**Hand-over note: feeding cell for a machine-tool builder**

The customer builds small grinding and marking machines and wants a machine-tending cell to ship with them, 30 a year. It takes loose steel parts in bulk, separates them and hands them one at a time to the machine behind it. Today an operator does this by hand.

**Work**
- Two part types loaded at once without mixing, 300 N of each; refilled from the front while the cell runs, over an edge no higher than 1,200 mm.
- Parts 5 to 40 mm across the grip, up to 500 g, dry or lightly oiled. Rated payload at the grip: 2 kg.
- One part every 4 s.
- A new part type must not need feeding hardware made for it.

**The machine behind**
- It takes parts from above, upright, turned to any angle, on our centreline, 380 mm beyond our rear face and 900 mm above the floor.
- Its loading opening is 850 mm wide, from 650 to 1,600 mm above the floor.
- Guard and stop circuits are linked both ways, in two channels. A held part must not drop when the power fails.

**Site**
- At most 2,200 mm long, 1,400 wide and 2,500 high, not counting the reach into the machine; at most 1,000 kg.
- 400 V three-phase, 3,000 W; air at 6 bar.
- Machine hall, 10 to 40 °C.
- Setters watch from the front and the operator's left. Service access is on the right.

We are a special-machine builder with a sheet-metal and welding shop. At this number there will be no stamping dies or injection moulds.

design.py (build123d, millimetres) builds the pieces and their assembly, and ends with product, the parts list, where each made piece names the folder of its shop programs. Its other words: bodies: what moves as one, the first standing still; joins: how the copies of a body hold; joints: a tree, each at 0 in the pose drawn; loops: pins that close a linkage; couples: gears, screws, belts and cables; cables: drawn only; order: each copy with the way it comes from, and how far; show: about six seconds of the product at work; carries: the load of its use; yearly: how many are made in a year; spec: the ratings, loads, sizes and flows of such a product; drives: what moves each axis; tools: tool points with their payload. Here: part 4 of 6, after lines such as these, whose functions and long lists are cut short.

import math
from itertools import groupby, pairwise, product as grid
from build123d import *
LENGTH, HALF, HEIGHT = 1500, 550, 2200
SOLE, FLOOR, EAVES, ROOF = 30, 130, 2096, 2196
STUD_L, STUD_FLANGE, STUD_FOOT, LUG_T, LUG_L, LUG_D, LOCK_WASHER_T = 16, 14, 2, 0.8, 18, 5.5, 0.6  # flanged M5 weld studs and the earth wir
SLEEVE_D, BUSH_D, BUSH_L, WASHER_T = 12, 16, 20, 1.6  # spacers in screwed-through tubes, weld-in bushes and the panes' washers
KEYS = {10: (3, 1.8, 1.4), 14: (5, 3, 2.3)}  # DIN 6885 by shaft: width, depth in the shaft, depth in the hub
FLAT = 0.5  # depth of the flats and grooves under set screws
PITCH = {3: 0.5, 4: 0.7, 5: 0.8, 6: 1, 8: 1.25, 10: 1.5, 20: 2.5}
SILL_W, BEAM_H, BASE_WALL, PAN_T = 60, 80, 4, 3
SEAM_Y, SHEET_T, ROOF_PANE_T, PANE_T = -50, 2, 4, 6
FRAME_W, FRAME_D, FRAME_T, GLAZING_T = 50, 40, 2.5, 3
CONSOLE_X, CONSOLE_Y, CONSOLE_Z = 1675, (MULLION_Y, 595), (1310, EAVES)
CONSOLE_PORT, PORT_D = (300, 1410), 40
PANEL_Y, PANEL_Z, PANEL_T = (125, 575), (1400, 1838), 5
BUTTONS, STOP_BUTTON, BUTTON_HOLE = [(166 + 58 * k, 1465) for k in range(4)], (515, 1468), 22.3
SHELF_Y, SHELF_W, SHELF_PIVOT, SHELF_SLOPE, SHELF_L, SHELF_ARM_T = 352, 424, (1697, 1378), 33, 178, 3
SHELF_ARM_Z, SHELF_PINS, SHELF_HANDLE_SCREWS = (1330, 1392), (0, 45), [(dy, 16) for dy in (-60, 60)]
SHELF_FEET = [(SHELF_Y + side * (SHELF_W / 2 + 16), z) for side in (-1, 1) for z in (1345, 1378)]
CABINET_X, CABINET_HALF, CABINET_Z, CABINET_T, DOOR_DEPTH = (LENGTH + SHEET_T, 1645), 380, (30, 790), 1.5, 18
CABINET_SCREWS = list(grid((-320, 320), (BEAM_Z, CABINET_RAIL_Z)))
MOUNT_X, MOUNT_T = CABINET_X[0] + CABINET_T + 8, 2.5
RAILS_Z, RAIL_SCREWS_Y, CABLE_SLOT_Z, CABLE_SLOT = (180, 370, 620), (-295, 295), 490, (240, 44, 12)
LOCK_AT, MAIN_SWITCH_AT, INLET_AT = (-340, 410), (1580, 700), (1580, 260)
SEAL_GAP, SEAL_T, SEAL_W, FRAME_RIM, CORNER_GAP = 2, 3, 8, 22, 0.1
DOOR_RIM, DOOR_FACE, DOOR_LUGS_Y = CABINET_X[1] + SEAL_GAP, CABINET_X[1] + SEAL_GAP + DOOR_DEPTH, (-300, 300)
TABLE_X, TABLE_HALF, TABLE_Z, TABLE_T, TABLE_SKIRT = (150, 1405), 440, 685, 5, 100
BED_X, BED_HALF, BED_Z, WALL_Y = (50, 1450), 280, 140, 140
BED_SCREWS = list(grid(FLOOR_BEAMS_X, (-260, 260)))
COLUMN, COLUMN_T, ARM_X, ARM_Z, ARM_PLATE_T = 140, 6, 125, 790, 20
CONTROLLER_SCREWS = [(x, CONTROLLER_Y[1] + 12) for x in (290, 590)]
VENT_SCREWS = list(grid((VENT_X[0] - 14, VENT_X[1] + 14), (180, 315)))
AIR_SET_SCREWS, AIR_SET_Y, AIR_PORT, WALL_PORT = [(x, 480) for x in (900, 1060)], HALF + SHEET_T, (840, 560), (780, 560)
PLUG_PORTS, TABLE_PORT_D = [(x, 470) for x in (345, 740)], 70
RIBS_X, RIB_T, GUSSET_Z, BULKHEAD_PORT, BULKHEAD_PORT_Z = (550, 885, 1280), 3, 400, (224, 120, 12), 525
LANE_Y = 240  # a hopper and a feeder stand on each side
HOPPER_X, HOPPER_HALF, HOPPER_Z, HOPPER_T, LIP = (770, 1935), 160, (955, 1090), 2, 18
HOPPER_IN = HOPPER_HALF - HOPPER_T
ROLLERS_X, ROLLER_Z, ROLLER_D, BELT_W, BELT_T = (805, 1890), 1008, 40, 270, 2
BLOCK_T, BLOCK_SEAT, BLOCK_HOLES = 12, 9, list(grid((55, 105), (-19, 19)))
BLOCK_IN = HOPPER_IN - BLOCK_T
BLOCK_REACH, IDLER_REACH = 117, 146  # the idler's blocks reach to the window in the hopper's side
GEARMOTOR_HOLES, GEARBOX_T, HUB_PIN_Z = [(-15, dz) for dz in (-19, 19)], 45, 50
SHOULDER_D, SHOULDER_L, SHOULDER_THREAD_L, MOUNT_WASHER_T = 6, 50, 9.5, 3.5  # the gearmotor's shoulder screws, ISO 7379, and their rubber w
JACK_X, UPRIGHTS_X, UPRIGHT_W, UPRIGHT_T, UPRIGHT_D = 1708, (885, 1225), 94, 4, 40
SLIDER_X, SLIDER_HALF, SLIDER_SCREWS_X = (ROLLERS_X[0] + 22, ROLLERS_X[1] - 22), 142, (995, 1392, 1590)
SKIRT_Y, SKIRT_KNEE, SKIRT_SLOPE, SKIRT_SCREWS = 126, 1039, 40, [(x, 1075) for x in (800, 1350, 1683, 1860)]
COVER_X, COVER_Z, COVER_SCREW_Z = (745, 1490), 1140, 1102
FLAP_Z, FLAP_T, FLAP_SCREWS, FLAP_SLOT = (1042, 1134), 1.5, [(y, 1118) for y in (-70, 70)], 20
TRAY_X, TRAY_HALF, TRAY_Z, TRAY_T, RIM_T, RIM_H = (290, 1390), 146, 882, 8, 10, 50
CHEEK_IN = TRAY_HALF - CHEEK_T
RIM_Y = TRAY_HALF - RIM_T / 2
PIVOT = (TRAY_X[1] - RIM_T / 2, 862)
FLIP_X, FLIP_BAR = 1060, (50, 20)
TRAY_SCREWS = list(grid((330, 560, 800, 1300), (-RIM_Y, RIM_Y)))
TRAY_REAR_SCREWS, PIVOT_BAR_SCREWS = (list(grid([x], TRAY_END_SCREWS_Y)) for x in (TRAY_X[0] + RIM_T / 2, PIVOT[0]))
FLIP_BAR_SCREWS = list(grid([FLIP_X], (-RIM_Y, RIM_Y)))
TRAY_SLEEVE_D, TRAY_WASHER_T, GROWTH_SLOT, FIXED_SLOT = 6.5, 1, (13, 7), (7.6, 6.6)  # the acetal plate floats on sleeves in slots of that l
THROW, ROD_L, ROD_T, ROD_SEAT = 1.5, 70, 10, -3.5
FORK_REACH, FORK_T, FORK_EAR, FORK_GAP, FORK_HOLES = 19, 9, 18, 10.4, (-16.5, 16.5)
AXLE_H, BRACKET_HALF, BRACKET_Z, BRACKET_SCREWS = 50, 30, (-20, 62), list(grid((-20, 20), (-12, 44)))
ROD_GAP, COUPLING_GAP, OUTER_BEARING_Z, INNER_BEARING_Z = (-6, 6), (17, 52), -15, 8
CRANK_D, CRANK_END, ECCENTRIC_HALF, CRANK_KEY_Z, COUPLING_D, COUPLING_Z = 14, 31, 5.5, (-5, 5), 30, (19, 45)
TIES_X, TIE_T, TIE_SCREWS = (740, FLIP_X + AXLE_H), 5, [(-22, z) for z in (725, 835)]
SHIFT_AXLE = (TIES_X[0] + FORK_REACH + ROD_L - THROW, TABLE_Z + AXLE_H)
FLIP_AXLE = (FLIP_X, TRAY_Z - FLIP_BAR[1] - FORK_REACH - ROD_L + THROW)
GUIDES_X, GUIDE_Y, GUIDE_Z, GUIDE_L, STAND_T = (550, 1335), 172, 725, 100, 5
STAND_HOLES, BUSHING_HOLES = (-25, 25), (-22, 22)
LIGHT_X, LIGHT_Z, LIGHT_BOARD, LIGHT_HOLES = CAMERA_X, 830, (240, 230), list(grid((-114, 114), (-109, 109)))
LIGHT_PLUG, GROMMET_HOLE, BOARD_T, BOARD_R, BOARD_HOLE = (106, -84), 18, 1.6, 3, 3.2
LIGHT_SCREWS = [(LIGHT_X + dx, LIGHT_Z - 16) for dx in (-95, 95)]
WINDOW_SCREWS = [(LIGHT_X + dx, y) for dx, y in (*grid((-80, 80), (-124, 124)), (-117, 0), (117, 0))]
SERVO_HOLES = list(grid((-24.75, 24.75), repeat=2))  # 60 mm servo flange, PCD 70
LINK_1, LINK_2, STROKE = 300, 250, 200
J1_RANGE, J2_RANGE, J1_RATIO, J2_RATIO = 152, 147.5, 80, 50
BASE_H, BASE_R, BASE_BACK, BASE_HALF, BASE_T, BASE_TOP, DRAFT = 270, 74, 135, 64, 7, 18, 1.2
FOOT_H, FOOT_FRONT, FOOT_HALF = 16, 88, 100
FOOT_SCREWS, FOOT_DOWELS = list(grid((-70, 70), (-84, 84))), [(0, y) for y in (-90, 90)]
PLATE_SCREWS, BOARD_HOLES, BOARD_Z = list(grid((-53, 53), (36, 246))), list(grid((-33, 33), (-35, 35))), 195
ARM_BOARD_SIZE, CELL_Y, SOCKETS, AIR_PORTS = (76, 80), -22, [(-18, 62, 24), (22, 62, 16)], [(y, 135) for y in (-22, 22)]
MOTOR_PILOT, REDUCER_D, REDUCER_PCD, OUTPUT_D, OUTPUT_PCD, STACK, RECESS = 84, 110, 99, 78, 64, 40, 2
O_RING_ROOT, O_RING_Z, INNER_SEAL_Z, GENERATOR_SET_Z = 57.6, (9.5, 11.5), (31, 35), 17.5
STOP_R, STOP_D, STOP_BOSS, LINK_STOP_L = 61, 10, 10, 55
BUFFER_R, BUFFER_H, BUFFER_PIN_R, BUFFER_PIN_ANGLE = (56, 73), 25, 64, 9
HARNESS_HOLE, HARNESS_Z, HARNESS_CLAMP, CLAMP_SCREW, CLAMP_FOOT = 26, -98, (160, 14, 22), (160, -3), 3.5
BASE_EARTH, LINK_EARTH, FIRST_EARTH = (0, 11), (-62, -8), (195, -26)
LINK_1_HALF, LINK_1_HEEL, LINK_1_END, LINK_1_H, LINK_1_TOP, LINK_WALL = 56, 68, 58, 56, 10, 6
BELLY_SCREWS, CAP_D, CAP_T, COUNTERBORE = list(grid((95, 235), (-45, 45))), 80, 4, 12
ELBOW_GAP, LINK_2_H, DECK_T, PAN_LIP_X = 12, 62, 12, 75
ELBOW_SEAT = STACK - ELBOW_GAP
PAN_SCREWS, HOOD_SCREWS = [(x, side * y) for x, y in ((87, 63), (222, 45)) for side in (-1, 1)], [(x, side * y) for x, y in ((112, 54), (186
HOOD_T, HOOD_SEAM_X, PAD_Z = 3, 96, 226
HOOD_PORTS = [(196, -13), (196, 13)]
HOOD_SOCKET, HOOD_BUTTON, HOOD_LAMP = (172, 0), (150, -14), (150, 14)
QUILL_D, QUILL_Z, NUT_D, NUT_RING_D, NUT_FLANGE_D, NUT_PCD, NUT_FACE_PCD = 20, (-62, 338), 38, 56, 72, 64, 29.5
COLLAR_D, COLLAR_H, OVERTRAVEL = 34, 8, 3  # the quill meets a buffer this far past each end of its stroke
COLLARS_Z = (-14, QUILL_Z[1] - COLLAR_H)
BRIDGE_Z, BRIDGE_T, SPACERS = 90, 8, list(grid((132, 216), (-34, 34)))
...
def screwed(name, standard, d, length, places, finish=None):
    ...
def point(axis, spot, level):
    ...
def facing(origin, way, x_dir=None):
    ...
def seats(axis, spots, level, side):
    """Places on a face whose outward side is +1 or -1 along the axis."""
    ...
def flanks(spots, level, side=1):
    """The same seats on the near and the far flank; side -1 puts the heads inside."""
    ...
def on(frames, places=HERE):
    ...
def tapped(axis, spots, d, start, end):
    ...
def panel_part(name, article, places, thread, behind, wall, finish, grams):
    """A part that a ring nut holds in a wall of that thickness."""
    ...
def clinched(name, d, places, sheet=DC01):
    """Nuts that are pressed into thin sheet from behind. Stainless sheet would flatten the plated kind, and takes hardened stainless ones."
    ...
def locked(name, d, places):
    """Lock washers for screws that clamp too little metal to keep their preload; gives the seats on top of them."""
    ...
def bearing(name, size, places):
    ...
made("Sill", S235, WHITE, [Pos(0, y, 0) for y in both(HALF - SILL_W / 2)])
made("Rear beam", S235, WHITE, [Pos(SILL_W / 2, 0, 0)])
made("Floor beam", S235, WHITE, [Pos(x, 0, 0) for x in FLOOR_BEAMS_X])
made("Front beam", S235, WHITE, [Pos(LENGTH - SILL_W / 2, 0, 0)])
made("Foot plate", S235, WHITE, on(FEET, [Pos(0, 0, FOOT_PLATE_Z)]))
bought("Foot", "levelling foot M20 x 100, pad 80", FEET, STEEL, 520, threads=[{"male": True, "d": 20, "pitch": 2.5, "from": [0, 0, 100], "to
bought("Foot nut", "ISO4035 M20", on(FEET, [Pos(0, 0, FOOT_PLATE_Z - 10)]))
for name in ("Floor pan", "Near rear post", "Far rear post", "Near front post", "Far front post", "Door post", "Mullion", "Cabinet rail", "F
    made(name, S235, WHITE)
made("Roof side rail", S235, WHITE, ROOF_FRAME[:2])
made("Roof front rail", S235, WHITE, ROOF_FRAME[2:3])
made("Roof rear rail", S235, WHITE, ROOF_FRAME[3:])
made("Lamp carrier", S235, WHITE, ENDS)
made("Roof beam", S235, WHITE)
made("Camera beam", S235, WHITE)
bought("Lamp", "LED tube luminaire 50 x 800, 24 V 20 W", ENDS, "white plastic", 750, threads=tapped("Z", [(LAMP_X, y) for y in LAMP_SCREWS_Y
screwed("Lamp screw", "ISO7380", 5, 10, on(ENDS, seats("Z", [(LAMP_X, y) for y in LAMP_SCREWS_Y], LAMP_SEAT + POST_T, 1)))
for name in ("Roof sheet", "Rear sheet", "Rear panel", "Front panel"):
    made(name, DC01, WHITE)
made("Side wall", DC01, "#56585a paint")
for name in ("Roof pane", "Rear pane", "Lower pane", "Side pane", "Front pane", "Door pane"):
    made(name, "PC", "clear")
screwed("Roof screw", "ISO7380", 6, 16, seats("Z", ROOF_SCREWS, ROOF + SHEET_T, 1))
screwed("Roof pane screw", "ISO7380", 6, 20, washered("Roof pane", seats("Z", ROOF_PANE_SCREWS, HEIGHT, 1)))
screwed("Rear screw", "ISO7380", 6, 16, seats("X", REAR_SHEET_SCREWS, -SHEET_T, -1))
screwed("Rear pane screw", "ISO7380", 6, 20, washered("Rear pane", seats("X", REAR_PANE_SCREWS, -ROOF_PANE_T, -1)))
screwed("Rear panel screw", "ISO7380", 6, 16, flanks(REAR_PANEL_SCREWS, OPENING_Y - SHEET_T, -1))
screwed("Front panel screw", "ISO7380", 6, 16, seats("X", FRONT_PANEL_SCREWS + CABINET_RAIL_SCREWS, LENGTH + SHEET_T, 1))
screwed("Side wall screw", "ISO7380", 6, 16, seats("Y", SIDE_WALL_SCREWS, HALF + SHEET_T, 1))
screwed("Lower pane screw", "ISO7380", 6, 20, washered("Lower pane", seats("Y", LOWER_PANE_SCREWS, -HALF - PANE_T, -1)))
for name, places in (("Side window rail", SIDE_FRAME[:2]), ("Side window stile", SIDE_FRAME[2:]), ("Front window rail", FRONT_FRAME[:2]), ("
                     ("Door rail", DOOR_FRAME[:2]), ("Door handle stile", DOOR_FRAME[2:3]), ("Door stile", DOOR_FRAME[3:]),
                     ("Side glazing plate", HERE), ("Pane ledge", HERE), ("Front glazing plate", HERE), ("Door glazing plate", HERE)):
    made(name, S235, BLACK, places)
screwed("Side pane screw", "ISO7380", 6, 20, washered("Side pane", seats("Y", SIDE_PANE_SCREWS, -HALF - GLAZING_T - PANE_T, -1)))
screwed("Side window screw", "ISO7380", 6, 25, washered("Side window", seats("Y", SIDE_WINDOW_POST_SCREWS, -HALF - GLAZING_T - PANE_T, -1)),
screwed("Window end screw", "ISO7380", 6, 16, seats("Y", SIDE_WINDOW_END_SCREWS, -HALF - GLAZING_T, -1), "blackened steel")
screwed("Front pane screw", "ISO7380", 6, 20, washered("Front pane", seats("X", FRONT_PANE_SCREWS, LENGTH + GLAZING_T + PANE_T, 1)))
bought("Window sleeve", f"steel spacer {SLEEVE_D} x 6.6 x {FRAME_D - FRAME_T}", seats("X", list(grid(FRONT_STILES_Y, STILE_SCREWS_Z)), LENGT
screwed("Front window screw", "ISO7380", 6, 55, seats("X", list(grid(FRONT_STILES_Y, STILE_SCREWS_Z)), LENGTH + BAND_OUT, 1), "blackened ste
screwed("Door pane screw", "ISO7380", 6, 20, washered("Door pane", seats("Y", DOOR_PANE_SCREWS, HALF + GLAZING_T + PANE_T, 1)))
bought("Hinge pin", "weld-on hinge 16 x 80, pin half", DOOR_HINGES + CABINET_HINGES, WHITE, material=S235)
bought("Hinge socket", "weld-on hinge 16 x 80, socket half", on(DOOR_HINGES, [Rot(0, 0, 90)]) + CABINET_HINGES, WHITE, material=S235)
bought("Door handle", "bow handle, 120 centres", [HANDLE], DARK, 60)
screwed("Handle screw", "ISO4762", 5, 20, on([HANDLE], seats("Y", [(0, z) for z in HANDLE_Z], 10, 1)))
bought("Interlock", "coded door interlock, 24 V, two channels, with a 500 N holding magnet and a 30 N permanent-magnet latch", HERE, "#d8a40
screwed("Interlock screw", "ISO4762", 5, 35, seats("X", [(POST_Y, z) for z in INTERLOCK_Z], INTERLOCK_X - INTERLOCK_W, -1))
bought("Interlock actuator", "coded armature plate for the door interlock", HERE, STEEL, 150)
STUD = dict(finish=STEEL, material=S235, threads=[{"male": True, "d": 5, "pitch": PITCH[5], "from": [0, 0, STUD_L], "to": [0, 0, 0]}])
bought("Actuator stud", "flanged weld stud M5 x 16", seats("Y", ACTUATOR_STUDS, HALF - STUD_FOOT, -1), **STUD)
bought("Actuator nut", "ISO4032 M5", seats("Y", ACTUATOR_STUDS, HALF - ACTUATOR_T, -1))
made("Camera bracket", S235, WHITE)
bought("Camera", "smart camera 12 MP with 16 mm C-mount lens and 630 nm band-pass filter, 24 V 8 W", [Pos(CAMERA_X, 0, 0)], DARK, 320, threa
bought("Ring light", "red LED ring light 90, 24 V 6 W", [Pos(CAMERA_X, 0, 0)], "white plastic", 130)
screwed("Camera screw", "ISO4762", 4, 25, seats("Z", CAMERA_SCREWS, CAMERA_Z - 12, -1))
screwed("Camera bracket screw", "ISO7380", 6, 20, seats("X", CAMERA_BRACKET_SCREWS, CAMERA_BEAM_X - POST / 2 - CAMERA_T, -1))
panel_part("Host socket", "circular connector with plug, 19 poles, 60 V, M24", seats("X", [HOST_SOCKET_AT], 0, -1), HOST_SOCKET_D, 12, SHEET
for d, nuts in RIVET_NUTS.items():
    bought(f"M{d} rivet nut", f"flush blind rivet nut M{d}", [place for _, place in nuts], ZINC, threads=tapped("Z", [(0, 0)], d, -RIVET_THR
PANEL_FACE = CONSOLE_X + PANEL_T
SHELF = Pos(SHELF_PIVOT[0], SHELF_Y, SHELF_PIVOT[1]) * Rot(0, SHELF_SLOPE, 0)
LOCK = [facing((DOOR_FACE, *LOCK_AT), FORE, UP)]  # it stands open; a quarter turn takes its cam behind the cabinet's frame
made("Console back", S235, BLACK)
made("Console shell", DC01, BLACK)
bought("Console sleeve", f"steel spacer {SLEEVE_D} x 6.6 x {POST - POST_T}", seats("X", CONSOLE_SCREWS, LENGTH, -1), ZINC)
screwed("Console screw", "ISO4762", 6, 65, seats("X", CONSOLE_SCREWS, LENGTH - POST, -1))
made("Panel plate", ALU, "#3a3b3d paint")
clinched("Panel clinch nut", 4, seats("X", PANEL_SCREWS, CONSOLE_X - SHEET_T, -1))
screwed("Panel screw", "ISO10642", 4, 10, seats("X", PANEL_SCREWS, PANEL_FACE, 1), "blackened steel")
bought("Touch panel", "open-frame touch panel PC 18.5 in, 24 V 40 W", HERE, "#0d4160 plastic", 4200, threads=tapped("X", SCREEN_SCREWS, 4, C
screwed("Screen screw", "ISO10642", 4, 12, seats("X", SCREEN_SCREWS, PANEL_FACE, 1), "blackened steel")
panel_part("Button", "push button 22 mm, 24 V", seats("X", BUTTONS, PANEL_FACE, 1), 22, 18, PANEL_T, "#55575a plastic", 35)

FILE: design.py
panel_part("Stop button", "emergency stop 22 mm with collar, two pairs of break contacts", seats("X", [STOP_BUTTON], PANEL_FACE, 1), 22, 18, PANEL_T, "#f2b200 plastic", 70)
bought("Stop knob", PIECES["Stop button"]["bought"], AT["Stop button"], "#c8231d plastic", 15)
made("Near shelf arm", INOX, STEEL, [Pos(0, SHELF_Y, 0)])
made("Far shelf arm", INOX, STEEL, [Pos(0, SHELF_Y, 0)])
made("Shelf tray", INOX, "stainless steel", [SHELF])
made("Shelf handle", DC01, "#4a4b4d paint", [SHELF])
clinched("Console clinch nut", 5, seats("X", SHELF_FEET, CONSOLE_X - SHEET_T, -1))
clinched("Shelf clinch nut", 5, on([SHELF], flanks([(along, 0) for along in SHELF_PINS], SHELF_W / 2 - SHEET_T, -1) + seats("X", SHELF_HANDLE_SCREWS, SHELF_L - SHEET_T, -1)), INOX)
screwed("Shelf arm screw", "ISO7380", 5, 8, seats("X", SHELF_FEET, CONSOLE_X + SHELF_ARM_T, 1))
screwed("Shelf screw", "ISO7380", 5, 8, on([SHELF], flanks([(along, 0) for along in SHELF_PINS], SHELF_W / 2 + SHELF_ARM_T)))
screwed("Shelf handle screw", "ISO7380", 5, 8, locked("Shelf handle", 5, on([SHELF], seats("X", SHELF_HANDLE_SCREWS, SHELF_L + SHEET_T, 1))))
made("Cabinet", DC01, WHITE)
made("Cabinet door", DC01, WHITE)
made("Cabinet frame", DC01, WHITE, [Pos(x, 0, 0) for x in (CABINET_X[1] - CABINET_T, DOOR_RIM)])
made("Door lug", S235, WHITE, [Pos(0, y, 0) for y in DOOR_LUGS_Y])
bought("Door gasket", f"self-adhesive soft EPDM foam strip {SEAL_W} x {SEAL_T}", HERE, "black rubber", 10, material="foam")
made("Mounting plate", "galvanised steel DX51D", ZINC)
bought("Plate spacer", "steel spacer 16 x 6.6 x 8", seats("X", CABINET_SCREWS, CABINET_X[0] + CABINET_T, 1), ZINC)
screwed("Cabinet screw", "ISO4762", 6, 25, seats("X", CABINET_SCREWS, MOUNT_X + MOUNT_T, 1))
RAILS = [Pos(MOUNT_X + MOUNT_T, 0, z) for z in RAILS_Z]
bought("Device rail", "top-hat rail TS35 x 7.5 x 620", RAILS, ZINC)
clinched("Rail clinch nut", 5, seats("X", list(grid(RAIL_SCREWS_Y, RAILS_Z)), MOUNT_X, -1))
screwed("Rail screw", "ISO7380", 5, 8, locked("Rail", 5, on(RAILS, seats("X", [(y, 0) for y in RAIL_SCREWS_Y], 1, 1))))
DEVICES = {  # article, rail, places along it, (width, height, depth), colour, grams
    "Breaker": ("circuit breaker C16, 3 poles, 400 V", 0, [240], (54, 90, 72), "#d9d9d4", 380),
    "Contactor": ("safety contactor 400 V 18 A, coil 24 V", 0, [140, 80], (45, 86, 98), "#3f4a52", 520),
    "Terminal strip": ("terminal strip, 40 spring terminals with earth blocks", 0, [-75], (250, 60, 48), "#8f9396", 420),
    "Control supply": ("power supply 230 V to 24 V 20 A", 1, [245], (65, 125, 125), "#9aa3ab", 1000),
    "Drive supply": ("power supply 230 V to 48 V 20 A", 1, [150], (110, 125, 125), "#9aa3ab", 1800),
    "Feeder drive": ("EtherCAT servo drive 48 V 10 A, 30 A peak, 24 V logic, with safe torque off", 1, [-100, -55, 0, 45], (36, 140, 105), "#2a2c2e", 480),
    "PLC": ("fail-safe PLC 24 V with inputs, outputs, EtherCAT master and Ethernet switch", 2, [10], (150, 117, 75), "#3f4a52", 1100),
    "Safety relay": ("two-channel safety relay 24 V, four input pairs, instant and delayed outputs", 2, [110], (45, 100, 115), "#e6c200", 300),
    "Link relay": ("two-channel safety relay 24 V, one input pair, two volt-free instant outputs", 2, [155, 185], (22.5, 100, 115), "#e6c200", 180),
    "Fuse block": ("electronic circuit protector 24 V, 8 channels of 1 to 6 A", 2, [245], (45, 90, 116), "#8f9396", 230),
    "Belt drive": ("two-channel DC motor drive 24 V 2 x 4 A", 2, [-105], (70, 100, 90), "#2a2c2e", 260),
}
for name, (article, row, ys, _, colour, grams) in DEVICES.items():
    bought(name, article, on([RAILS[row]], [Pos(0, y, 0) for y in ys]), f"{colour} plastic", grams)
panel_part("Main switch", "lockable main switch 400 V 25 A", [facing(point("Y", MAIN_SWITCH_AT, CABINET_HALF), FAR, UP)], 22, 14, CABINET_T, "#c8231d plastic", 70)
bought("Main switch block", PIECES["Main switch"]["bought"], AT["Main switch"], "grey plastic", 110)
panel_part("Inlet gland", "cable gland M25", seats("Y", [INLET_AT], CABINET_HALF, 1), 25, 9, CABINET_T, "grey plastic", 25)
panel_part("Lock", "quarter-turn cabinet lock", LOCK, 22, 18, CABINET_T, DARK, 40)
bought("Lock insert", PIECES["Lock"]["bought"], LOCK, STEEL, 12, threads=tapped("Z", [(0, 0)], 4, -21.5, -12))
bought("Lock cam", "ramped cam for a quarter-turn lock, 32 long", LOCK, ZINC)
screwed("Cam screw", "ISO4762", 4, 10, on(LOCK, seats("Z", [(0, 0)], -24.5, -1)))

# table
BASE = Pos(ARM_X, 0, ARM_Z) * Rot(0, 0, 180)
for name in ("Bed plate", "Table top", "Column"):
    made(name, S235, GREY)
made("Table wall", S235, GREY, [Pos(0, -WALL_Y, 0), Pos(0, WALL_Y - TABLE_T, 0)])
made("Short bulkhead", S235, GREY, [Pos(RIBS_X[0], 0, 0)])
made("Bulkhead", S235, GREY, [Pos(x, 0, 0) for x in RIBS_X[1:]])
made("Gusset", S235, GREY, [Pos(x, 0, 0) * Rot(0, 0, angle) for angle in (180, 0) for x in RIBS_X])
made("Arm plate", S235, GREY, [BASE])
bought("Bed bush", "weld-in threaded bush M10, 16 x 20", seats("Z", BED_SCREWS, FLOOR - PAN_T, -1), STEEL, material=S235, threads=tapped("Z", [(0, 0)], 10, 0, BUSH_L))
screwed("Bed screw", "ISO4762", 10, 30, seats("Z", BED_SCREWS, BED_Z, 1))
bought("Controller", "four-axis robot controller 230 V 1550 W with servo amplifiers and safe torque off", HERE, "#2e3032 paint", 11000)
screwed("Controller screw", "ISO4762", 6, 12, seats("Z", CONTROLLER_SCREWS, BED_Z + 3, 1))
made("Controller cover", INOX, "stainless steel")
screwed("Controller cover screw", "ISO7380", 5, 8, locked("Controller cover", 5, seats("Y", VENT_SCREWS, -WALL_Y - SHEET_T, -1)))
bought("Air set", "air set G1/4: lockable valve, filter, regulator and bistable 5/2 valve 24 V", HERE, "#c9ccce plastic", 900)
clinched("Air set clinch nut", 5, seats("Y", AIR_SET_SCREWS, HALF, -1))
screwed("Air set screw", "ISO7380", 5, 8, seats("Y", AIR_SET_SCREWS, AIR_SET_Y + 3, 1))

# hoppers
LANES = [Pos(0, y, 0) for y in both(LANE_Y)]
ROLLERS = [facing((x, 0, ROLLER_Z), FAR, FORE) for x in ROLLERS_X]
BLOCKS = on(LANES, [facing((x, side * BLOCK_IN, ROLLER_Z), (0, side, 0), way) for x, way in zip(ROLLERS_X, (FORE, AFT)) for side in both(1)])
GEARMOTORS, HUBS = on(LANES, [Pos(ROLLERS_X[0], HOPPER_HALF, ROLLER_Z)]), on(LANES, [ROLLERS[0] * Pos(0, 0, HOPPER_HALF)])
FLAPS = on(LANES, [Pos(COVER_X[0], 0, 0) * Rot(0, 0, 180), Pos(COVER_X[1], 0, 0)])
for name in ("Near hopper side", "Far hopper side", "Hopper end", "Hopper apron", "Hopper floor", "Near skirt", "Far skirt", "Slider bed", "Hopper cover"):
    made(name, INOX, "#a3a8ab metal", LANES)
made("Drive roller", ALU, BRIGHT, on(LANES, ROLLERS[:1]))
made("Idler roller", ALU, BRIGHT, on(LANES, ROLLERS[1:]))
made("Roller block", ALU, BRIGHT, BLOCKS[0:2] + BLOCKS[4:6])
made("Idler block", ALU, BRIGHT, BLOCKS[2:4] + BLOCKS[6:8])
bearing("Roller", 6001, on(BLOCKS, [Pos(0, 0, 1)]))
made("Jack lug", ALU, BRIGHT, on(LANES, [Pos(JACK_X, y, ROLLER_Z) for y in (-HOPPER_IN, BLOCK_IN)]))
screwed("Jack screw", "ISO4017", 6, 40, on(LANES, seats("X", [(y, ROLLER_Z) for y in both(BLOCK_IN + BLOCK_T / 2)], ROLLERS_X[1] - IDLER_REACH - 4, 1)))
# The jack screws stretch the belt by 0.16 %, about 350 N a run; a full hopper needs 57 N in the slack run
bought("Hopper belt", "polyurethane conveyor belt 270 x 2292 with a plastic spiral lace", on(LANES, [Pos(0, 0, ROLLER_Z)]), "#262626 rubber", 1400, material="rubber")
bought("Gearmotor", "hollow-shaft worm gear motor 24 V 30 W, 43 rpm", GEARMOTORS, "#55585b paint", 1100)
bought("Gearmotor hub", PIECES["Gearmotor"]["bought"], HUBS, STEEL, 120)
bought("Hub pin", "ISO2338 4x24", on(HUBS, seats("X", [(0, HUB_PIN_Z)], 12, -1)))

# The gearmotor rides on the roller's shaft: two shoulder screws take its torque and leave it free to follow, and rubber washers keep it from rattling
bought("Gearmotor screw", f"shoulder screw ISO 7379, {SHOULDER_D} x {SHOULDER_L}, M5", on(GEARMOTORS, seats("Y", GEARMOTOR_HOLES, -HOPPER_T, 1)), "blackened steel",
       threads=[{"male": True, "d": 5, "pitch": PITCH[5], "from": [0, 0, 0], "to": [0, 0, -SHOULDER_THREAD_L]}])
bought("Gearmotor washer", f"rubber washer {SHOULDER_D} x 12 x {MOUNT_WASHER_T}", on(GEARMOTORS, seats("Y", GEARMOTOR_HOLES, GEARBOX_T, 1)), "black rubber", material="rubber NBR")
made("Upright", INOX, "#a3a8ab metal", on(LANES, [Pos(x, side * HOPPER_HALF, 0) * Rot(0, 0, 90 - 90 * side) for x in UPRIGHTS_X for side in both(1)]))
clinched("Skirt clinch nut", 5, on(LANES, flanks(SKIRT_SCREWS, HOPPER_IN - HOPPER_T, -1)), INOX)
bought("Slider boss", f"stainless weld boss M5, {SLEEVE_D} x {HOPPER_IN - SLIDER_HALF}", on(LANES, flanks(SLIDER_SCREWS + SLIDER_UPRIGHT_SCREWS, SLIDER_HALF)), "stainless steel", material=INOX,
       threads=tapped("Z", [(0, 0)], 5, HOPPER_IN - SLIDER_HALF, 0))
clinched("Cover clinch nut", 5, on(LANES, flanks(COVER_SCREWS, HOPPER_IN, -1) + seats("X", FLAP_SCREWS, COVER_X[0] + HOPPER_T, 1) + seats("X", FLAP_SCREWS, COVER_X[1] - HOPPER_T, -1)), INOX)
screwed("Skirt screw", "ISO7380", 5, 8, locked("Skirt", 5, on(LANES, flanks(SKIRT_SCREWS + SLIDER_SCREWS, HOPPER_HALF))))
screwed("Block screw", "ISO7380", 5, 12, locked("Block", 5, on(LANES, flanks(IDLER_BLOCK_SCREWS + JACK_SCREWS, HOPPER_HALF))), "blackened steel")
screwed("Drive block screw", "ISO7380", 5, 16, on(LANES, flanks(DRIVE_BLOCK_SCREWS, HOPPER_HALF + UPRIGHT_T)))
screwed("Upright screw", "ISO7380", 5, 12, on(LANES, flanks(SLIDER_UPRIGHT_SCREWS + COVER_SCREWS, HOPPER_HALF + UPRIGHT_T)))
screwed("Upright foot screw", "ISO4762", 5, 10, on(LANES, seats("Z", UPRIGHT_SCREWS, TABLE_Z + UPRIGHT_T, 1)))
made("Flap", "rubber", "#6e7173 rubber", FLAPS)
made("Flap strip", INOX, "stainless steel", FLAPS)
screwed("Flap screw", "ISO7380", 5, 8, on(FLAPS, seats("X", FLAP_SCREWS, FLAP_T + HOPPER_T, 1)))

# feeders: in each, first the crank that shifts the carriage, then the one that flips the tray
CRANKS = on(LANES, [facing((SHIFT_AXLE[0], 0, SHIFT_AXLE[1]), FAR, AFT), facing((FLIP_AXLE[0], 0, FLIP_AXLE[1]), NEAR, UP)])
ECCENTRICS = on(CRANKS, [Pos(-THROW, 0, 0)])
FORKS = on(ECCENTRICS, [facing((ROD_L + FORK_REACH, 0, 0), AFT, FAR)])
GUIDES = on(LANES, [Pos(x, side * GUIDE_Y, GUIDE_Z) * Rot(0, 0, 90 - 90 * side) for x in GUIDES_X for side in both(1)])
made("Cheek", ALU, "#a3a8ab metal", on(LANES, [Pos(0, -TRAY_HALF, 0)]))
made("Far cheek", ALU, "#a3a8ab metal", on(LANES, [Pos(0, CHEEK_IN, 0)]))
made("Tie", S235, ZINC, on(LANES, [Pos(TIES_X[0], 0, 0), Pos(TIES_X[1], 0, 0) * Rot(0, 0, 180)]))
screwed("Tie screw", "ISO7380", 5, 16, on(LANES, flanks(CHEEK_TIE_SCREWS, TRAY_HALF)))
made("Guide stand", S235, ZINC, on(GUIDES, [Pos(0, 0, TABLE_Z - GUIDE_Z)]))
screwed("Stand screw", "ISO4762", 5, 10, on(LANES, seats("Z", STAND_SCREWS, TABLE_Z + STAND_T, 1)))
bought("Guide shaft", "hardened ground shaft 16 h6 x 100, ends tapped M6", GUIDES, "chrome", threads=[t for s in both(1) for t in tapped("X", [(0, 0)], 6, s * GUIDE_L / 2, s * (GUIDE_L / 2 - 15))])
screwed("Shaft screw", "ISO7380", 6, 16, on(GUIDES, [p for side in both(1) for p in seats("X", [(0, 0)], side * (GUIDE_L / 2 + STAND_T), side)]))
bought("Guide bushing", "long polymer-lined linear bushing 16 in a footed housing", GUIDES, BRIGHT, 230, threads=tapped("Y", [(dx, 0) for dx in BUSHING_HOLES], 5, TRAY_HALF - GUIDE_Y, TRAY_HALF - GUIDE_Y + 13))
screwed("Bushing screw", "ISO4762", 5, 20, on(LANES, flanks(BUSHING_SCREWS, CHEEK_IN, -1)))
made("Crank bracket", ALU, BRIGHT, CRANKS)
screwed("Bracket screw", "ISO4762", 6, 16, on(CRANKS, seats("Y", BRACKET_SCREWS, -AXLE_H - TIE_T, -1)))
bought("Feeder motor", "servo motor 60 mm, 48 V 400 W, with encoder", on(CRANKS, [Pos(0, 0, BRACKET_Z[1])]), DARK, 1000)
bought("Feeder rotor", PIECES["Feeder motor"]["bought"], AT["Feeder motor"], STEEL, 300)
screwed("Feeder motor screw", "ISO4762", 5, 16, on(CRANKS, seats("Z", SERVO_HOLES, BRACKET_Z[1] + 7, 1)))
made("Eccentric", "steel C45", STEEL, ECCENTRICS)
made("Crankshaft", "steel C45", STEEL, on(CRANKS, [Rot(0, 0, 180)]))
bought("Crank key", "parallel key DIN 6885 A 5 x 5 x 10", AT["Crankshaft"], STEEL)
bearing("Outer main", 6001, on(CRANKS, [Pos(0, 0, OUTER_BEARING_Z)]))
bought("Crank spacer", "steel spacer 17 x 14.1 x 1.5", on(CRANKS, [Pos(0, 0, -ECCENTRIC_HALF - 1.5)]), STEEL)
bearing("Inner main", 6002, on(CRANKS, [Pos(0, 0, INNER_BEARING_Z)]))
bought("Coupling", "backlash-free coupling 30 x 26 with two clamp hubs, bores 14, 7 N m", CRANKS, BRIGHT, 40)
bearing("Crank", 6805, on(ECCENTRICS, [Pos(0, 0, ROD_SEAT)]))
made("Rod", ALU, BRIGHT, ECCENTRICS)
bought("Rod bush", "wrapped bronze bush 8 x 10 x 10", on(ECCENTRICS, [Pos(ROD_L, 0, -5)]), "bronze", material="phosphor bronze")
made("Fork", ALU, BRIGHT, FORKS)
screwed("Shift fork screw", "ISO4762", 5, 14, on(FORKS[::2], seats("Z", [(dx, 0) for dx in FORK_HOLES], -TIE_T, -1)))
screwed("Flip fork screw", "ISO10642", 5, 30, on(FORKS[1::2], seats("Z", [(dx, 0) for dx in FORK_HOLES], -FLIP_BAR[1], -1)))
bought("Wrist pin", "ISO2338 8x26", on(ECCENTRICS, [Pos(ROD_L, 0, -13)]))
made("Tray plate", "acetal (POM)", "#d5d9d8 plastic", LANES)
made("Tray window", "acetal (POM)", "#e2e5e4 plastic", LANES)
bought("Window insert", "INSERT M3x4", on(LANES, seats("Z", WINDOW_SCREWS, TRAY_Z, -1)))
screwed("Tray window screw", "ISO10642", 3, 8, on(LANES, seats("Z", WINDOW_SCREWS, TRAY_Z + TRAY_T, 1)))
made("Long rim", ALU, "#a3a8ab metal", on(LANES, [Pos(0, y, TRAY_Z + TRAY_T) for y in both(RIM_Y)]))
made("Short rim", ALU, "#a3a8ab metal", on(LANES, [Pos(x, 0, TRAY_Z + TRAY_T) for x in (TRAY_X[0] + RIM_T / 2, PIVOT[0])]))
bought("Tray sleeve", f"stainless spacer sleeve {TRAY_SLEEVE_D} x 5.3 x {TRAY_T}", on(LANES, seats("Z", TRAY_SCREWS + TRAY_REAR_SCREWS + PIVOT_BAR_SCREWS + FLIP_BAR_SCREWS, TRAY_Z, 1)), "stainless steel")
bought("Tray washer", "ISO7089 M5", on(LANES, seats("Z", TRAY_SCREWS + TRAY_REAR_SCREWS, TRAY_Z, -1)))
screwed("Tray screw", "ISO7380", 5, 20, on(AT["Tray washer"], [Pos(0, 0, TRAY_WASHER_T)]))  # 1.5 N m, which the sleeve bears
made("Pivot bar", ALU, BRIGHT, LANES)
screwed("Pivot bar screw", "ISO4762", 5, 50, on(LANES, seats("Z", PIVOT_BAR_SCREWS, TRAY_Z - 30, -1)))
made("Flip bar", ALU, BRIGHT, LANES)
screwed("Flip bar screw", "ISO4762", 5, 40, on(LANES, seats("Z", FLIP_BAR_SCREWS, TRAY_Z - FLIP_BAR[1], -1)))
bought("Pivot bush", PIECES["Rod bush"]["bought"], on(LANES, flanks([PIVOT], CHEEK_IN)), "bronze", material="phosphor bronze")
bought("Pivot pin", "hardened dowel pin ISO 8735, 8 x 30, with an M5 puller thread", on(LANES, flanks([PIVOT], TRAY_HALF - 30)), STEEL)
made("Light tray", "galvanised steel DX51D", ZINC, LANES)
clinched("Light tray clinch nut", 5, on(LANES, flanks(LIGHT_SCREWS, CHEEK_IN - SHEET_T, -1)))
screwed("Light tray screw", "ISO7380", 5, 16, on(LANES, flanks(LIGHT_SCREWS, TRAY_HALF)))
BACKLIGHTS = on(LANES, [Pos(LIGHT_X, 0, LIGHT_Z + 8)])
made("Backlight board", "FR4", "white", BACKLIGHTS)
bought("Backlight standoff", "STANDOFF M3x10", on(BACKLIGHTS, seats("Z", LIGHT_HOLES, -10, 1)))
screwed("Backlight screw", "ISO4762", 3, 8, on(BACKLIGHTS, seats("Z", LIGHT_HOLES, BOARD_T, 1)))

# arm
FIRST = BASE * Pos(0, 0, BASE_H + STACK)
SECOND = FIRST * Pos(LINK_1, 0, LINK_1_H + ELBOW_GAP)
MODULES = [BASE * Pos(0, 0, BASE_H), SECOND * Pos(0, 0, ELBOW_SEAT) * Rot(180, 0, 0)]
QUILL, COUNTER, LIFT, ROLL = (SECOND * Pos(x, 0, 0) for x in (LINK_2, COUNTER_X, LIFT_X, ROLL_X))
HAND = QUILL * Pos(0, 0, QUILL_Z[0])
PLATE_FACE, BRIDGE_TOP = -BASE_BACK - SHEET_T, BRIDGE_Z + BRIDGE_T
ARM_BOARD = BASE * facing((PLATE_FACE + 10, 0, BOARD_Z), FORE, FAR)
made("Arm base", CAST, ARM_WHITE, [BASE])
screwed("Arm screw", "ISO4762", 8, 30, on([BASE], seats("Z", FOOT_SCREWS, FOOT_H, 1)))
bought("Arm dowel", "ISO2338 8x24", on([BASE], seats("Z", FOOT_DOWELS, -14, 1)))
bought("Base stop", "hardened dowel pin ISO 8734, 10 x 45", on([BASE], seats("Z", BASE_STOPS, BASE_H - BASE_TOP, 1)), STEEL)
made("Stop buffer", "rubber NBR", "#b9bcbe rubber", [BASE * Pos(0, 0, BASE_H) * Rot(0, 0, 180), SECOND * Pos(0, 0, ELBOW_SEAT + 2 - BUFFER_H)])
made("Connector plate", DC01, ARM_WHITE, [BASE])
screwed("Connector plate screw", "ISO7380", 4, 10, locked("Connector plate", 4, on([BASE], seats("X", PLATE_SCREWS, PLATE_FACE, -1))))
panel_part("Power socket", "circular connector with plug, 24 poles, 250 V 12 A", on([BASE], seats("X", [SOCKETS[0][:2]], PLATE_FACE, -1)), SOCKETS[0][2], 12, SHEET_T, BRIGHT, 160)
panel_part("Signal socket", "circular connector with plug, 19 poles, 60 V", on([BASE], seats("X", [SOCKETS[1][:2]], PLATE_FACE, -1)), SOCKETS[1][2], 12, SHEET_T, BRIGHT, 60)
panel_part("Base air port", "bulkhead push-in fitting 4 mm, M12", on([BASE], seats("X", AIR_PORTS, PLATE_FACE, -1)), 12, 9, SHEET_T, STEEL, 12)
made("Arm board", "FR4", "green", [ARM_BOARD])
bought("Board standoff", "STANDOFF M3x10", on([ARM_BOARD], seats("Z", BOARD_HOLES, -10, 1)))
screwed("Board screw", "ISO4762", 3, 8, on([ARM_BOARD], seats("Z", BOARD_HOLES, BOARD_T, 1)))
made("Motor housing", ALU, BRIGHT, MODULES)
made("Motor cap", ALU, BRIGHT, MODULES)
screwed("Cap screw", "ISO4762", 3, 12, on(MODULES, seats("Z", CAP_SCREWS[1::2], -72, -1)))
made("Harness plate", "aluminium 5052-H32", BRIGHT, on(MODULES, [Pos(0, 0, HARNESS_Z) * Rot(0, 0, 45)]))
bought("Harness spacer", "steel spacer 6 x 3.2 x 26", on(MODULES, seats("Z", CAP_SCREWS[::2], HARNESS_Z, 1)), ZINC)
screwed("Long cap screw", "ISO4762", 3, 40, on(MODULES, seats("Z", CAP_SCREWS[::2], HARNESS_Z - SHEET_T, -1)))
bought("Preload washer", "wave washer 32 x 36.5 for a 37 bearing, 1.5 high when free", on(MODULES, [Pos(0, 0, 5)]), STEEL)  # drawn flat
made("Rotor shaft", "alloy steel 42CrMo4", STEEL, MODULES)
bought("Stator", "frameless servo motor 70 x 40, 200 V 400 W", on(MODULES, [Pos(0, 0, -48)]), "copper", 560)
bought("Rotor", PIECES["Stator"]["bought"], on(MODULES, [Pos(0, 0, -44)]), "blackened steel", 185)
bearing("Rotor front", 6805, on(MODULES, [Pos(0, 0, -2)]))
bearing("Rotor rear", 6805, on(MODULES, [Pos(0, 0, -67)]))
bought("Shaft seal", "radial shaft seal 25 x 32 x 4", on(MODULES, [Pos(0, 0, 9)]), "black rubber", material="rubber NBR")
bought("Inner seal", "radial shaft seal 24 x 32 x 4", on(MODULES, [Pos(0, 0, INNER_SEAL_Z[0])]), "black rubber", material="rubber NBR")
bought("Flange seal", "ORING 57.5x1.5", on(MODULES, [Pos(0, 0, sum(O_RING_Z) / 2)]))
bought("Encoder head", "hollow absolute encoder 23 bit, multi-turn, 5 V, RS-485 bus, 3.6 V backup", MODULES, DARK, 35)
bought("Encoder disc", PIECES["Encoder head"]["bought"], on(MODULES, [Pos(0, 0, -82)]), STEEL, 20)
screwed("Encoder screw", "ISO4762", 3, 20, on(MODULES, seats("Z", ENCODER_SCREWS, -86, -1)))
for joint, ratio, module in zip(("Shoulder", "Elbow"), (J1_RATIO, J2_RATIO), MODULES):
    article = f"strain wave reducer size 25, {ratio}:1, hollow, with crossed-roller output bearing"
    bought(f"{joint} reducer", article, [module], STEEL, 760)
    bought(f"{joint} output", article, [module], STEEL, 620, threads=tapped("Z", OUTPUT_SCREWS, 5, STACK + RECESS, STACK + RECESS - 10))
    bought(f"{joint} wave generator", article, [module], STEEL, 130, threads=[t for axis in "XY" for t in tapped(axis, [(0, GENERATOR_SET_Z)], 3, 18, 12)])
screwed("Generator set screw", "ISO4026", 3, 6, on(MODULES, [p for axis in "XY" for p in seats(axis, [(0, GENERATOR_SET_Z)], 18 - FLAT, 1)]))
screwed("Reducer screw", "ISO4762", 5, 35, on(MODULES, seats("Z", REDUCER_SCREWS, 24, 1)))
made("Cable tube", INOX, "stainless steel", MODULES)
bought("Tube liner", "polyamide liner tube for a 17 bore, 16 inside, 138 long", MODULES, "white plastic", material="PA6")
made("First link", CAST, ARM_WHITE, [FIRST])
screwed("Shoulder screw", "ISO4762", 5, 50, on([FIRST], seats("Z", OUTPUT_SCREWS, LINK_1_H - COUNTERBORE, 1)))
screwed("Elbow screw", "ISO4762", 5, 16, on([FIRST], seats("Z", shifted(OUTPUT_SCREWS, LINK_1), LINK_1_H - LINK_1_TOP, -1)))
bought("Link stop", f"hardened dowel pin ISO 8734, 10 x {LINK_STOP_L}", on([FIRST], [facing((STOP_R, 0, 25), DOWN), Pos(LINK_1 - STOP_R, 0, LINK_1_H - LINK_1_TOP - STOP_BOSS)]), STEEL)
bought("Harness clamp", "stand-off cable clamp for a 15 bundle", [FIRST], DARK, 4)
screwed("Harness clamp screw", "ISO4762", 4, 8, on([FIRST], seats("Z", [CLAMP_SCREW], LINK_1_H - LINK_1_TOP - CLAMP_FOOT, -1)))
made("Shoulder cap", "aluminium 5052-H32", ARM_WHITE, [FIRST * Pos(0, 0, LINK_1_H - CAP_T)])
screwed("Shoulder cap screw", "ISO10642", 4, 12, [FIRST * Pos(0, 0, LINK_1_H)])
made("Belly plate", "aluminium 5052-H32", ARM_WHITE, [FIRST])
screwed("Belly screw", "ISO7380", 4, 10, locked("Belly", 4, on([FIRST], seats("Z", BELLY_SCREWS, -SHEET_T, -1))))
made("Second link", CAST, ARM_WHITE, [SECOND])
bought("Elbow stop", "hardened dowel pin ISO 8734, 10 x 60", on([SECOND], seats("Z", ELBOW_STOPS, LINK_2_H - 60, 1)), STEEL)
made("Belt pan", "aluminium 5052-H32", ARM_WHITE, [SECOND])
screwed("Pan screw", "ISO7380", 4, 10, locked("Pan", 4, on([SECOND], seats("Z", PAN_SCREWS, -SHEET_T, -1))))
made("Hood", "PA12", "#dcdde0 plastic", [SECOND])
bought("Hood insert", "INSERT M4x8", on([SECOND], seats("Z", HOOD_SCREWS, LINK_2_H, -1)))
screwed("Hood screw", "ISO4762", 4, 20, on([SECOND], seats("Z", HOOD_SCREWS, DECK_Z, -1)))
panel_part("Hood air port", "bulkhead push-in fitting 4 mm, M10", on([SECOND], seats("Z", HOOD_PORTS, PAD_Z, 1)), 10, 9, HOOD_T, "white plastic", 9)
panel_part("User socket", "circular connector 15 poles, 24 V", on([SECOND], seats("Z", [HOOD_SOCKET], PAD_Z, 1)), 16, 10, HOOD_T, BRIGHT, 20)
panel_part("Brake button", "push button 8 mm, 24 V", on([SECOND], seats("Z", [HOOD_BUTTON], PAD_Z, 1)), 8, 10, HOOD_T, "white plastic", 5)
panel_part("Power lamp", "LED indicator 8 mm, 24 V", on([SECOND], seats("Z", [HOOD_LAMP], PAD_Z, 1)), 8, 10, HOOD_T, "white plastic", 4)
BALL_SCREW, BALL_SPLINE = "ball screw spline shaft 20 x lead 20, hollow, with rotary screw nut and its support bearing", "rotary ball spline nut 20 with its support bearing"
bought("Quill", BALL_SCREW, [QUILL], "chrome", 480)
bought("Screw nut", BALL_SCREW, [QUILL], STEEL, 200, threads=tapped("Z", NUT_FACE_SCREWS, 3, SCREW_NUT_Z[0], SCREW_NUT_Z[0] + 8))
bought("Screw nut ring", BALL_SCREW, [QUILL], STEEL, 290)
bought("Spline nut", BALL_SPLINE, [QUILL], STEEL, 220, threads=tapped("Z", NUT_FACE_SCREWS, 3, SPLINE_NUT_Z[0], SPLINE_NUT_Z[0] + 8))
bought("Spline nut ring", BALL_SPLINE, [QUILL], STEEL, 330)
screwed("Spline ring screw", "ISO4762", 4, 16, on([QUILL], seats("Z", NUT_SCREWS, LINK_2_H + 6, 1)))
screwed("Screw ring screw", "ISO4762", 4, 12, on([QUILL], seats("Z", NUT_SCREWS, BRIDGE_TOP + 6, 1)))
made("Lift pulley", ALU, BRIGHT, [QUILL * Pos(0, 0, LIFT_BELT_Z)])
made("Roll pulley", ALU, BRIGHT, [QUILL * Pos(0, 0, SECOND_BELT_Z)])
screwed("Pulley screw", "ISO4762", 3, 20, on([QUILL], [p for low, _ in (SCREW_NUT_Z, SPLINE_NUT_Z) for p in seats("Z", NUT_FACE_SCREWS, low - NUT_LIFT - FACE_W, -1)]))
made("Collar", "steel C45", ZINC, on([QUILL], [Pos(0, 0, z) for z in COLLARS_Z]))
for name, (low, high) in zip(("Lower buffer", "Upper buffer"), LIFT_BUFFERS_Z):
    bought(name, f"urethane buffer ring 20 x {COLLAR_D - 2} x {high - low:g}, 90 Shore A", [QUILL], "black rubber", material="rubber")
screwed("Collar set screw", "ISO4026", 4, 6, on(AT["Collar"], [p for axis in "XY" for p in seats(axis, [(0, COLLAR_H / 2)], QUILL_D / 2 - FLAT + 6, 1)]))
made("Cartridge", ALU, BRIGHT, [COUNTER])
bought("Countershaft washer", "thick washer 4.3 x 10 x 1.6", on([COUNTER], seats("Z", CARTRIDGE_HOLES, CARTRIDGE_FLANGE_Z[1], 1)), ZINC)
screwed("Cartridge screw", "ISO4762", 4, 14, on(AT["Countershaft washer"], [Pos(0, 0, WASHER_T)]))
bearing("Counter", 6900, on([COUNTER], [Pos(0, 0, z) for z in COUNTER_BEARINGS_Z]))
made("Countershaft", "steel C45", STEEL, [COUNTER * Rot(0, 0, -90)])

bought("Counter key", "parallel key DIN 6885 A 3 x 3 x 28", AT["Countershaft"], STEEL)
bought("Counter shim", "shim ring DIN 988 10 x 14 x 1", [COUNTER * Pos(0, 0, COUNTER_BEARINGS_Z[0] - 1)], STEEL)
made("Counter pulley", ALU, BRIGHT, [COUNTER * Pos(0, 0, FIRST_BELT_Z) * Rot(0, 0, -90)])
PINIONS = {  # (teeth, bore, hub, face), the radius of the key or flat that its set screw bears on, and the place
    "Counter pinion": ((SECOND_TEETH[0], COUNTER_D, 23, WIDE_FACE_W), COUNTER_D / 2 + KEYS[COUNTER_D][0] - KEYS[COUNTER_D][1], COUNTER * facing((0, 0, SECOND_BELT_Z + WIDE_FACE_W), DOWN, NEAR)),
    "Roll pinion": ((FIRST_TEETH[0], 8, 18, FACE_W), 4 - FLAT, ROLL * Pos(0, 0, FIRST_BELT_Z)),
    "Lift pinion": ((LIFT_TEETH[0], 14, 26, FACE_W), 7 - FLAT, LIFT * Pos(0, 0, LIFT_BELT_Z)),
}
for name, ((teeth, bore, hub, face), seat, place) in PINIONS.items():
    bought(name, f"flanged timing pulley 3M, {teeth} teeth, bore {bore}", [place], BRIGHT, threads=tapped("X", [(0, face + 4.5)], 4, hub / 2, seat + FLAT))
    screwed(f"{name} set screw", "ISO4026", 4, 5, on([place], seats("X", [(0, face + 4.5)], seat + 5, 1)))
# At the roll's peak the second belt pulls 262 N over 10 teeth, and the lower 6900 bears 490 N of its static 1270
for name, length, width in (("Lift belt", LIFT_BELT, 9), ("First belt", FIRST_BELT, 9), ("Second belt", SECOND_BELT, 15)):
    bought(name, f"high-torque timing belt {length}-3M-{width}, GT profile", [SECOND], "black rubber", material="rubber CR")
made("Roll motor plate", S235, ZINC, [ROLL * Pos(0, 0, LINK_2_H)])
screwed("Motor plate screw", "ISO4762", 4, 12, on(AT["Roll motor plate"], seats("Z", SLIDE_HOLES, ROLL_PLATE_T, 1)))
bought("Roll motor", "servo motor 40 mm, 200 V 100 W, with absolute encoder, RS-485 bus", [ROLL * Pos(0, 0, LINK_2_H + ROLL_PLATE_T)], DARK, 360)
bought("Roll rotor", PIECES["Roll motor"]["bought"], AT["Roll motor"], STEEL, 100)
screwed("Roll motor screw", "ISO4762", 4, 10, on(AT["Roll motor"], seats("Z", ROLL_HOLES, 7, 1)))
made("Bridge", ALU, BRIGHT, [SECOND * Pos(0, 0, BRIDGE_Z)])
bought("Bridge spacer", "steel spacer 10 x 5.3 x 28", on([SECOND], seats("Z", SPACERS, LINK_2_H, 1)), ZINC)
screwed("Bridge screw", "ISO4762", 5, 45, on([SECOND], seats("Z", SPACERS, BRIDGE_TOP, 1)))
bought("Lift motor", "servo motor 60 mm, 200 V 200 W, with absolute encoder, RS-485 bus", [LIFT * Pos(0, 0, BRIDGE_TOP)], DARK, 620, threads=tapped("Z", BRAKE_HOLES, 3, LIFT_MOTOR_L, LIFT_MOTOR_L - 10))
bought("Lift rotor", PIECES["Lift motor"]["bought"], AT["Lift motor"], STEEL, 190)
screwed("Lift motor screw", "ISO4762", 4, 14, on(AT["Lift motor"], seats("Z", SERVO_HOLES, 7, 1)))
bought("Brake", "spring-applied brake 1 N m, 24 V 6 W", [LIFT * Pos(0, 0, BRIDGE_TOP + LIFT_MOTOR_L)], "blackened steel", 230)
bought("Brake disc", PIECES["Brake"]["bought"], AT["Brake"], STEEL, 45, threads=tapped("X", [(0, BRAKE_SET_Z)], 3, 8, 4))
screwed("Brake set screw", "ISO4026", 3, 4, on(AT["Brake"], seats("X", [(0, BRAKE_SET_Z)], 8 - FLAT, 1)))
screwed("Brake screw", "ISO4762", 3, 30, on(AT["Brake"], seats("Z", BRAKE_HOLES, 22, 1)))
JAWS = [HAND, HAND * Rot(0, 0, 180)]
made("Gripper hub", ALU, BRIGHT, [HAND])
made("Hub cap", "steel C45", "blackened steel", [HAND])
screwed("Hub cap screw", "ISO4762", 4, 20, on([HAND], seats("X", HUB_CAP_SCREWS, QUILL_FLAT + HUB_CAP_T, 1)))
bought("Hub dowel", "ISO2338 4x12", on([HAND], seats("Z", HUB_DOWELS[:1], HUB_DOWEL_SEAT - HUB_T, -1)))
bought("Hub diamond pin", "hardened diamond locating pin 4 x 12", [HAND * facing((*HUB_DOWELS[1], HUB_DOWEL_SEAT - HUB_T), DOWN, FORE)], STEEL)
GRIPPER_PORTS = on(JAWS, [facing((GRIPPER_HALF[0], 3, GRIPPER_PORT_Z), FORE, UP)])
bought("Gripper", "parallel gripper with a double-acting air cylinder, 20 stroke, 140 N a jaw", [HAND], BRIGHT, 360,
       threads=tapped("Z", HUB_HOLES, 4, -HUB_T, -HUB_T - 11) + [t for s in both(1) for t in tapped("X", [(3 * s, GRIPPER_PORT_Z)], 5, s * GRIPPER_HALF[0], s * (GRIPPER_HALF[0] - 6))])
bought("Jaw", PIECES["Gripper"]["bought"], JAWS, STEEL, 30, threads=tapped("X", FINGER_SCREWS, 4, JAW_HALF, -JAW_HALF))
bought("Air elbow", "swivel push-in elbow 4 mm, M5", GRIPPER_PORTS, STEEL, 4, threads=[{"male": True, "d": 5, "pitch": PITCH[5], "from": [0, 0, 0], "to": [0, 0, -4]}])
screwed("Gripper screw", "ISO4762", 4, 50, on([HAND], seats("Z", HUB_HOLES, HUB_H, 1)))
made("Finger", "steel C45", "blackened steel", JAWS)
screwed("Finger screw", "ISO4762", 4, 12, on(JAWS, seats("X", FINGER_SCREWS, FINGER_HALF, 1)))
# On oiled steel the pads hold 2 x 140 x 0.5 = 140 N; 2 kg with both arm speeds halved asks 57
bought("Finger pad", f"nitrile grip pad {2 * FINGER_HALF} x {PAD_H} x {PAD_T}, bevelled", JAWS, "black rubber", material="rubber NBR")

# grommets and earth points
GROMMETS = {  # the wall and its opening, and the places
    "Light grommet": ((SHEET_T, GROMMET_HOLE), on(LANES, seats("Z", shifted([LIGHT_PLUG], LIGHT_X), LIGHT_Z, 1))),
    "Harness grommet": ((SHEET_T, HARNESS_HOLE), AT["Harness plate"]),
    "Table grommet": ((TABLE_T, TABLE_PORT_D), seats("Z", [ARM_PORT, TABLE_PORT], TABLE_Z, 1) + seats("Y", PLUG_PORTS, WALL_Y, 1)),
    "Bulkhead grommet": ((RIB_T, *BULKHEAD_PORT), [facing((x + RIB_T / 2, 0, BULKHEAD_PORT_Z), FORE, FAR) for x in RIBS_X]),
    "Air grommet": ((SHEET_T, PORT_D), seats("Y", [AIR_PORT], AIR_SET_Y, 1)),
    "Feeder grommet": ((TABLE_T, *FEEDER_SLOT), [Pos(FEEDER_PORT[0], y, TABLE_Z) for y in both(FEEDER_PORT[1])]),
    "Wall grommet": ((TABLE_T, PORT_D), seats("Y", [WALL_PORT], WALL_Y, 1)),
    "Console grommet": ((GLAZING_T, PORT_D), seats("X", [CONSOLE_PORT], LENGTH, -1)),
    "Cabinet grommet": ((MOUNT_X + MOUNT_T - LENGTH, *CABLE_SLOT), [facing((MOUNT_X + MOUNT_T, 0, CABLE_SLOT_Z), FORE, FAR)]),
}
for name, ((t, *size), places) in GROMMETS.items():
    kind = "cable entry with a foam seal, IP54," if name == "Cabinet grommet" else "open cable grommet"  # the foam that closes round the cables is left out
    bought(name, f"{kind} for an opening of {' x '.join(map(str, size[:2]))}, grip {t:g}", places, "black rubber", material="rubber")
EARTHS = {  # four studs, then three screws, all masked from the paint; each lug's wire leaves along its x
    "Cabinet-1": facing((1600, CABINET_HALF - CABINET_T - STUD_FOOT, 120), NEAR, UP),
    "Cabinet door-1": facing((DOOR_FACE - CABINET_T - STUD_FOOT, 320, 120), AFT, UP),
    "Floor pan-1": facing((1440, 320, FLOOR + STUD_FOOT), UP, AFT),
    "Table wall-2": facing((1340, WALL_Y - TABLE_T - STUD_FOOT, 400), NEAR, UP),
    "Arm base-1": BASE * facing((-BASE_BACK, *BASE_EARTH), AFT, FAR),
    "First link-1": FIRST * facing((*FIRST_EARTH, LINK_1_H - LINK_1_TOP - STOP_BOSS), DOWN, FORE),
    "Second link-1": SECOND * facing((*LINK_EARTH, LINK_2_H), UP, FAR),
}
bought("Earth stud", "flanged weld stud M5 x 16", list(EARTHS.values())[:4], **STUD)
bought("Earth lug", "crimp ring terminal M5", list(EARTHS.values()), "copper")
bought("Earth washer", "toothed lock washer 5.3 x 10 x 0.6", on(AT["Earth lug"], [Pos(0, 0, LUG_T)]), ZINC)
bought("Earth nut", "ISO4032 M5", on(AT["Earth washer"][:4], [Pos(0, 0, LOCK_WASHER_T)]))
screwed("Earth screw", "ISO4762", 5, 10, on(AT["Earth washer"][4:], [Pos(0, 0, LOCK_WASHER_T)]))
RING_NUTS = {name: piece["threads"][0]["d"] for name, piece in PIECES.items() if piece.get("bought", "").startswith("ring nut")}


def copies(name, piece=None):
    """All copies of a piece in their places; screws and ring nuts need no shape given."""
    if piece is None:
        piece = make_screw(*SCREWS[name]) if name in SCREWS else make_nut(RING_NUTS[name], RING_NUTS[name] + (3 if RING_NUTS[name] < 20 else 5), 4)
    return [place * piece for place in AT[name]]


if __name__ == "__main__":
    washer = make_ring(6.4, 18, WASHER_T)
    assembly = Compound(children=[
        *copies("Sill", make_sill()),  # Sill
        *copies("Rear beam", make_rear_beam()),  # Rear beam
        *copies("Floor beam", make_floor_beam()),  # Floor beam
        *copies("Front beam", make_front_beam()),  # Front beam
        *copies("Foot plate", make_foot_plate()),  # Foot plate
        *copies("Foot", make_foot()),  # Foot
        *copies("Foot nut", make_nut(20, 30, 10)),  # Foot nut
        *copies("Floor pan", make_floor_pan()),  # Floor pan
        *copies("Near rear post", make_near_rear_post()),  # Near rear post
        *copies("Far rear post", make_far_rear_post()),  # Far rear post
        *copies("Near front post", make_near_front_post()),  # Near front post
        *copies("Far front post", make_far_front_post()),  # Far front post
        *copies("Door post", make_door_post()),  # Door post
        *copies("Mullion", make_mullion()),  # Mullion
        *copies("Cabinet rail", make_cabinet_rail()),  # Cabinet rail
        *copies("Front rail", make_front_rail()),  # Front rail
        *copies("Lintel", make_lintel()),  # Lintel
        *copies("Roof side rail", make_roof_side_rail()),  # Roof side rail
        *copies("Roof front rail", make_roof_front_rail()),  # Roof front rail
        *copies("Roof rear rail", make_roof_rear_rail()),  # Roof rear rail
        *copies("Lamp carrier", make_lamp_carrier()),  # Lamp carrier
        *copies("Roof beam", make_roof_beam()),  # Roof beam
        *copies("Camera beam", make_camera_beam()),  # Camera beam
        *copies("Lamp", make_lamp()),  # Lamp
        *copies("Lamp screw"),  # Lamp screw
        *copies("Roof sheet", make_roof_sheet()),  # Roof sheet
        *copies("Rear sheet", make_rear_sheet()),  # Rear sheet
        *copies("Rear panel", make_rear_panel()),  # Rear panel
        *copies("Front panel", make_front_panel()),  # Front panel
        *copies("Side wall", make_side_wall()),  # Side wall
        *copies("Roof pane", make_roof_pane()),  # Roof pane
        *copies("Rear pane", make_rear_pane()),  # Rear pane
        *copies("Lower pane", make_lower_pane()),  # Lower pane
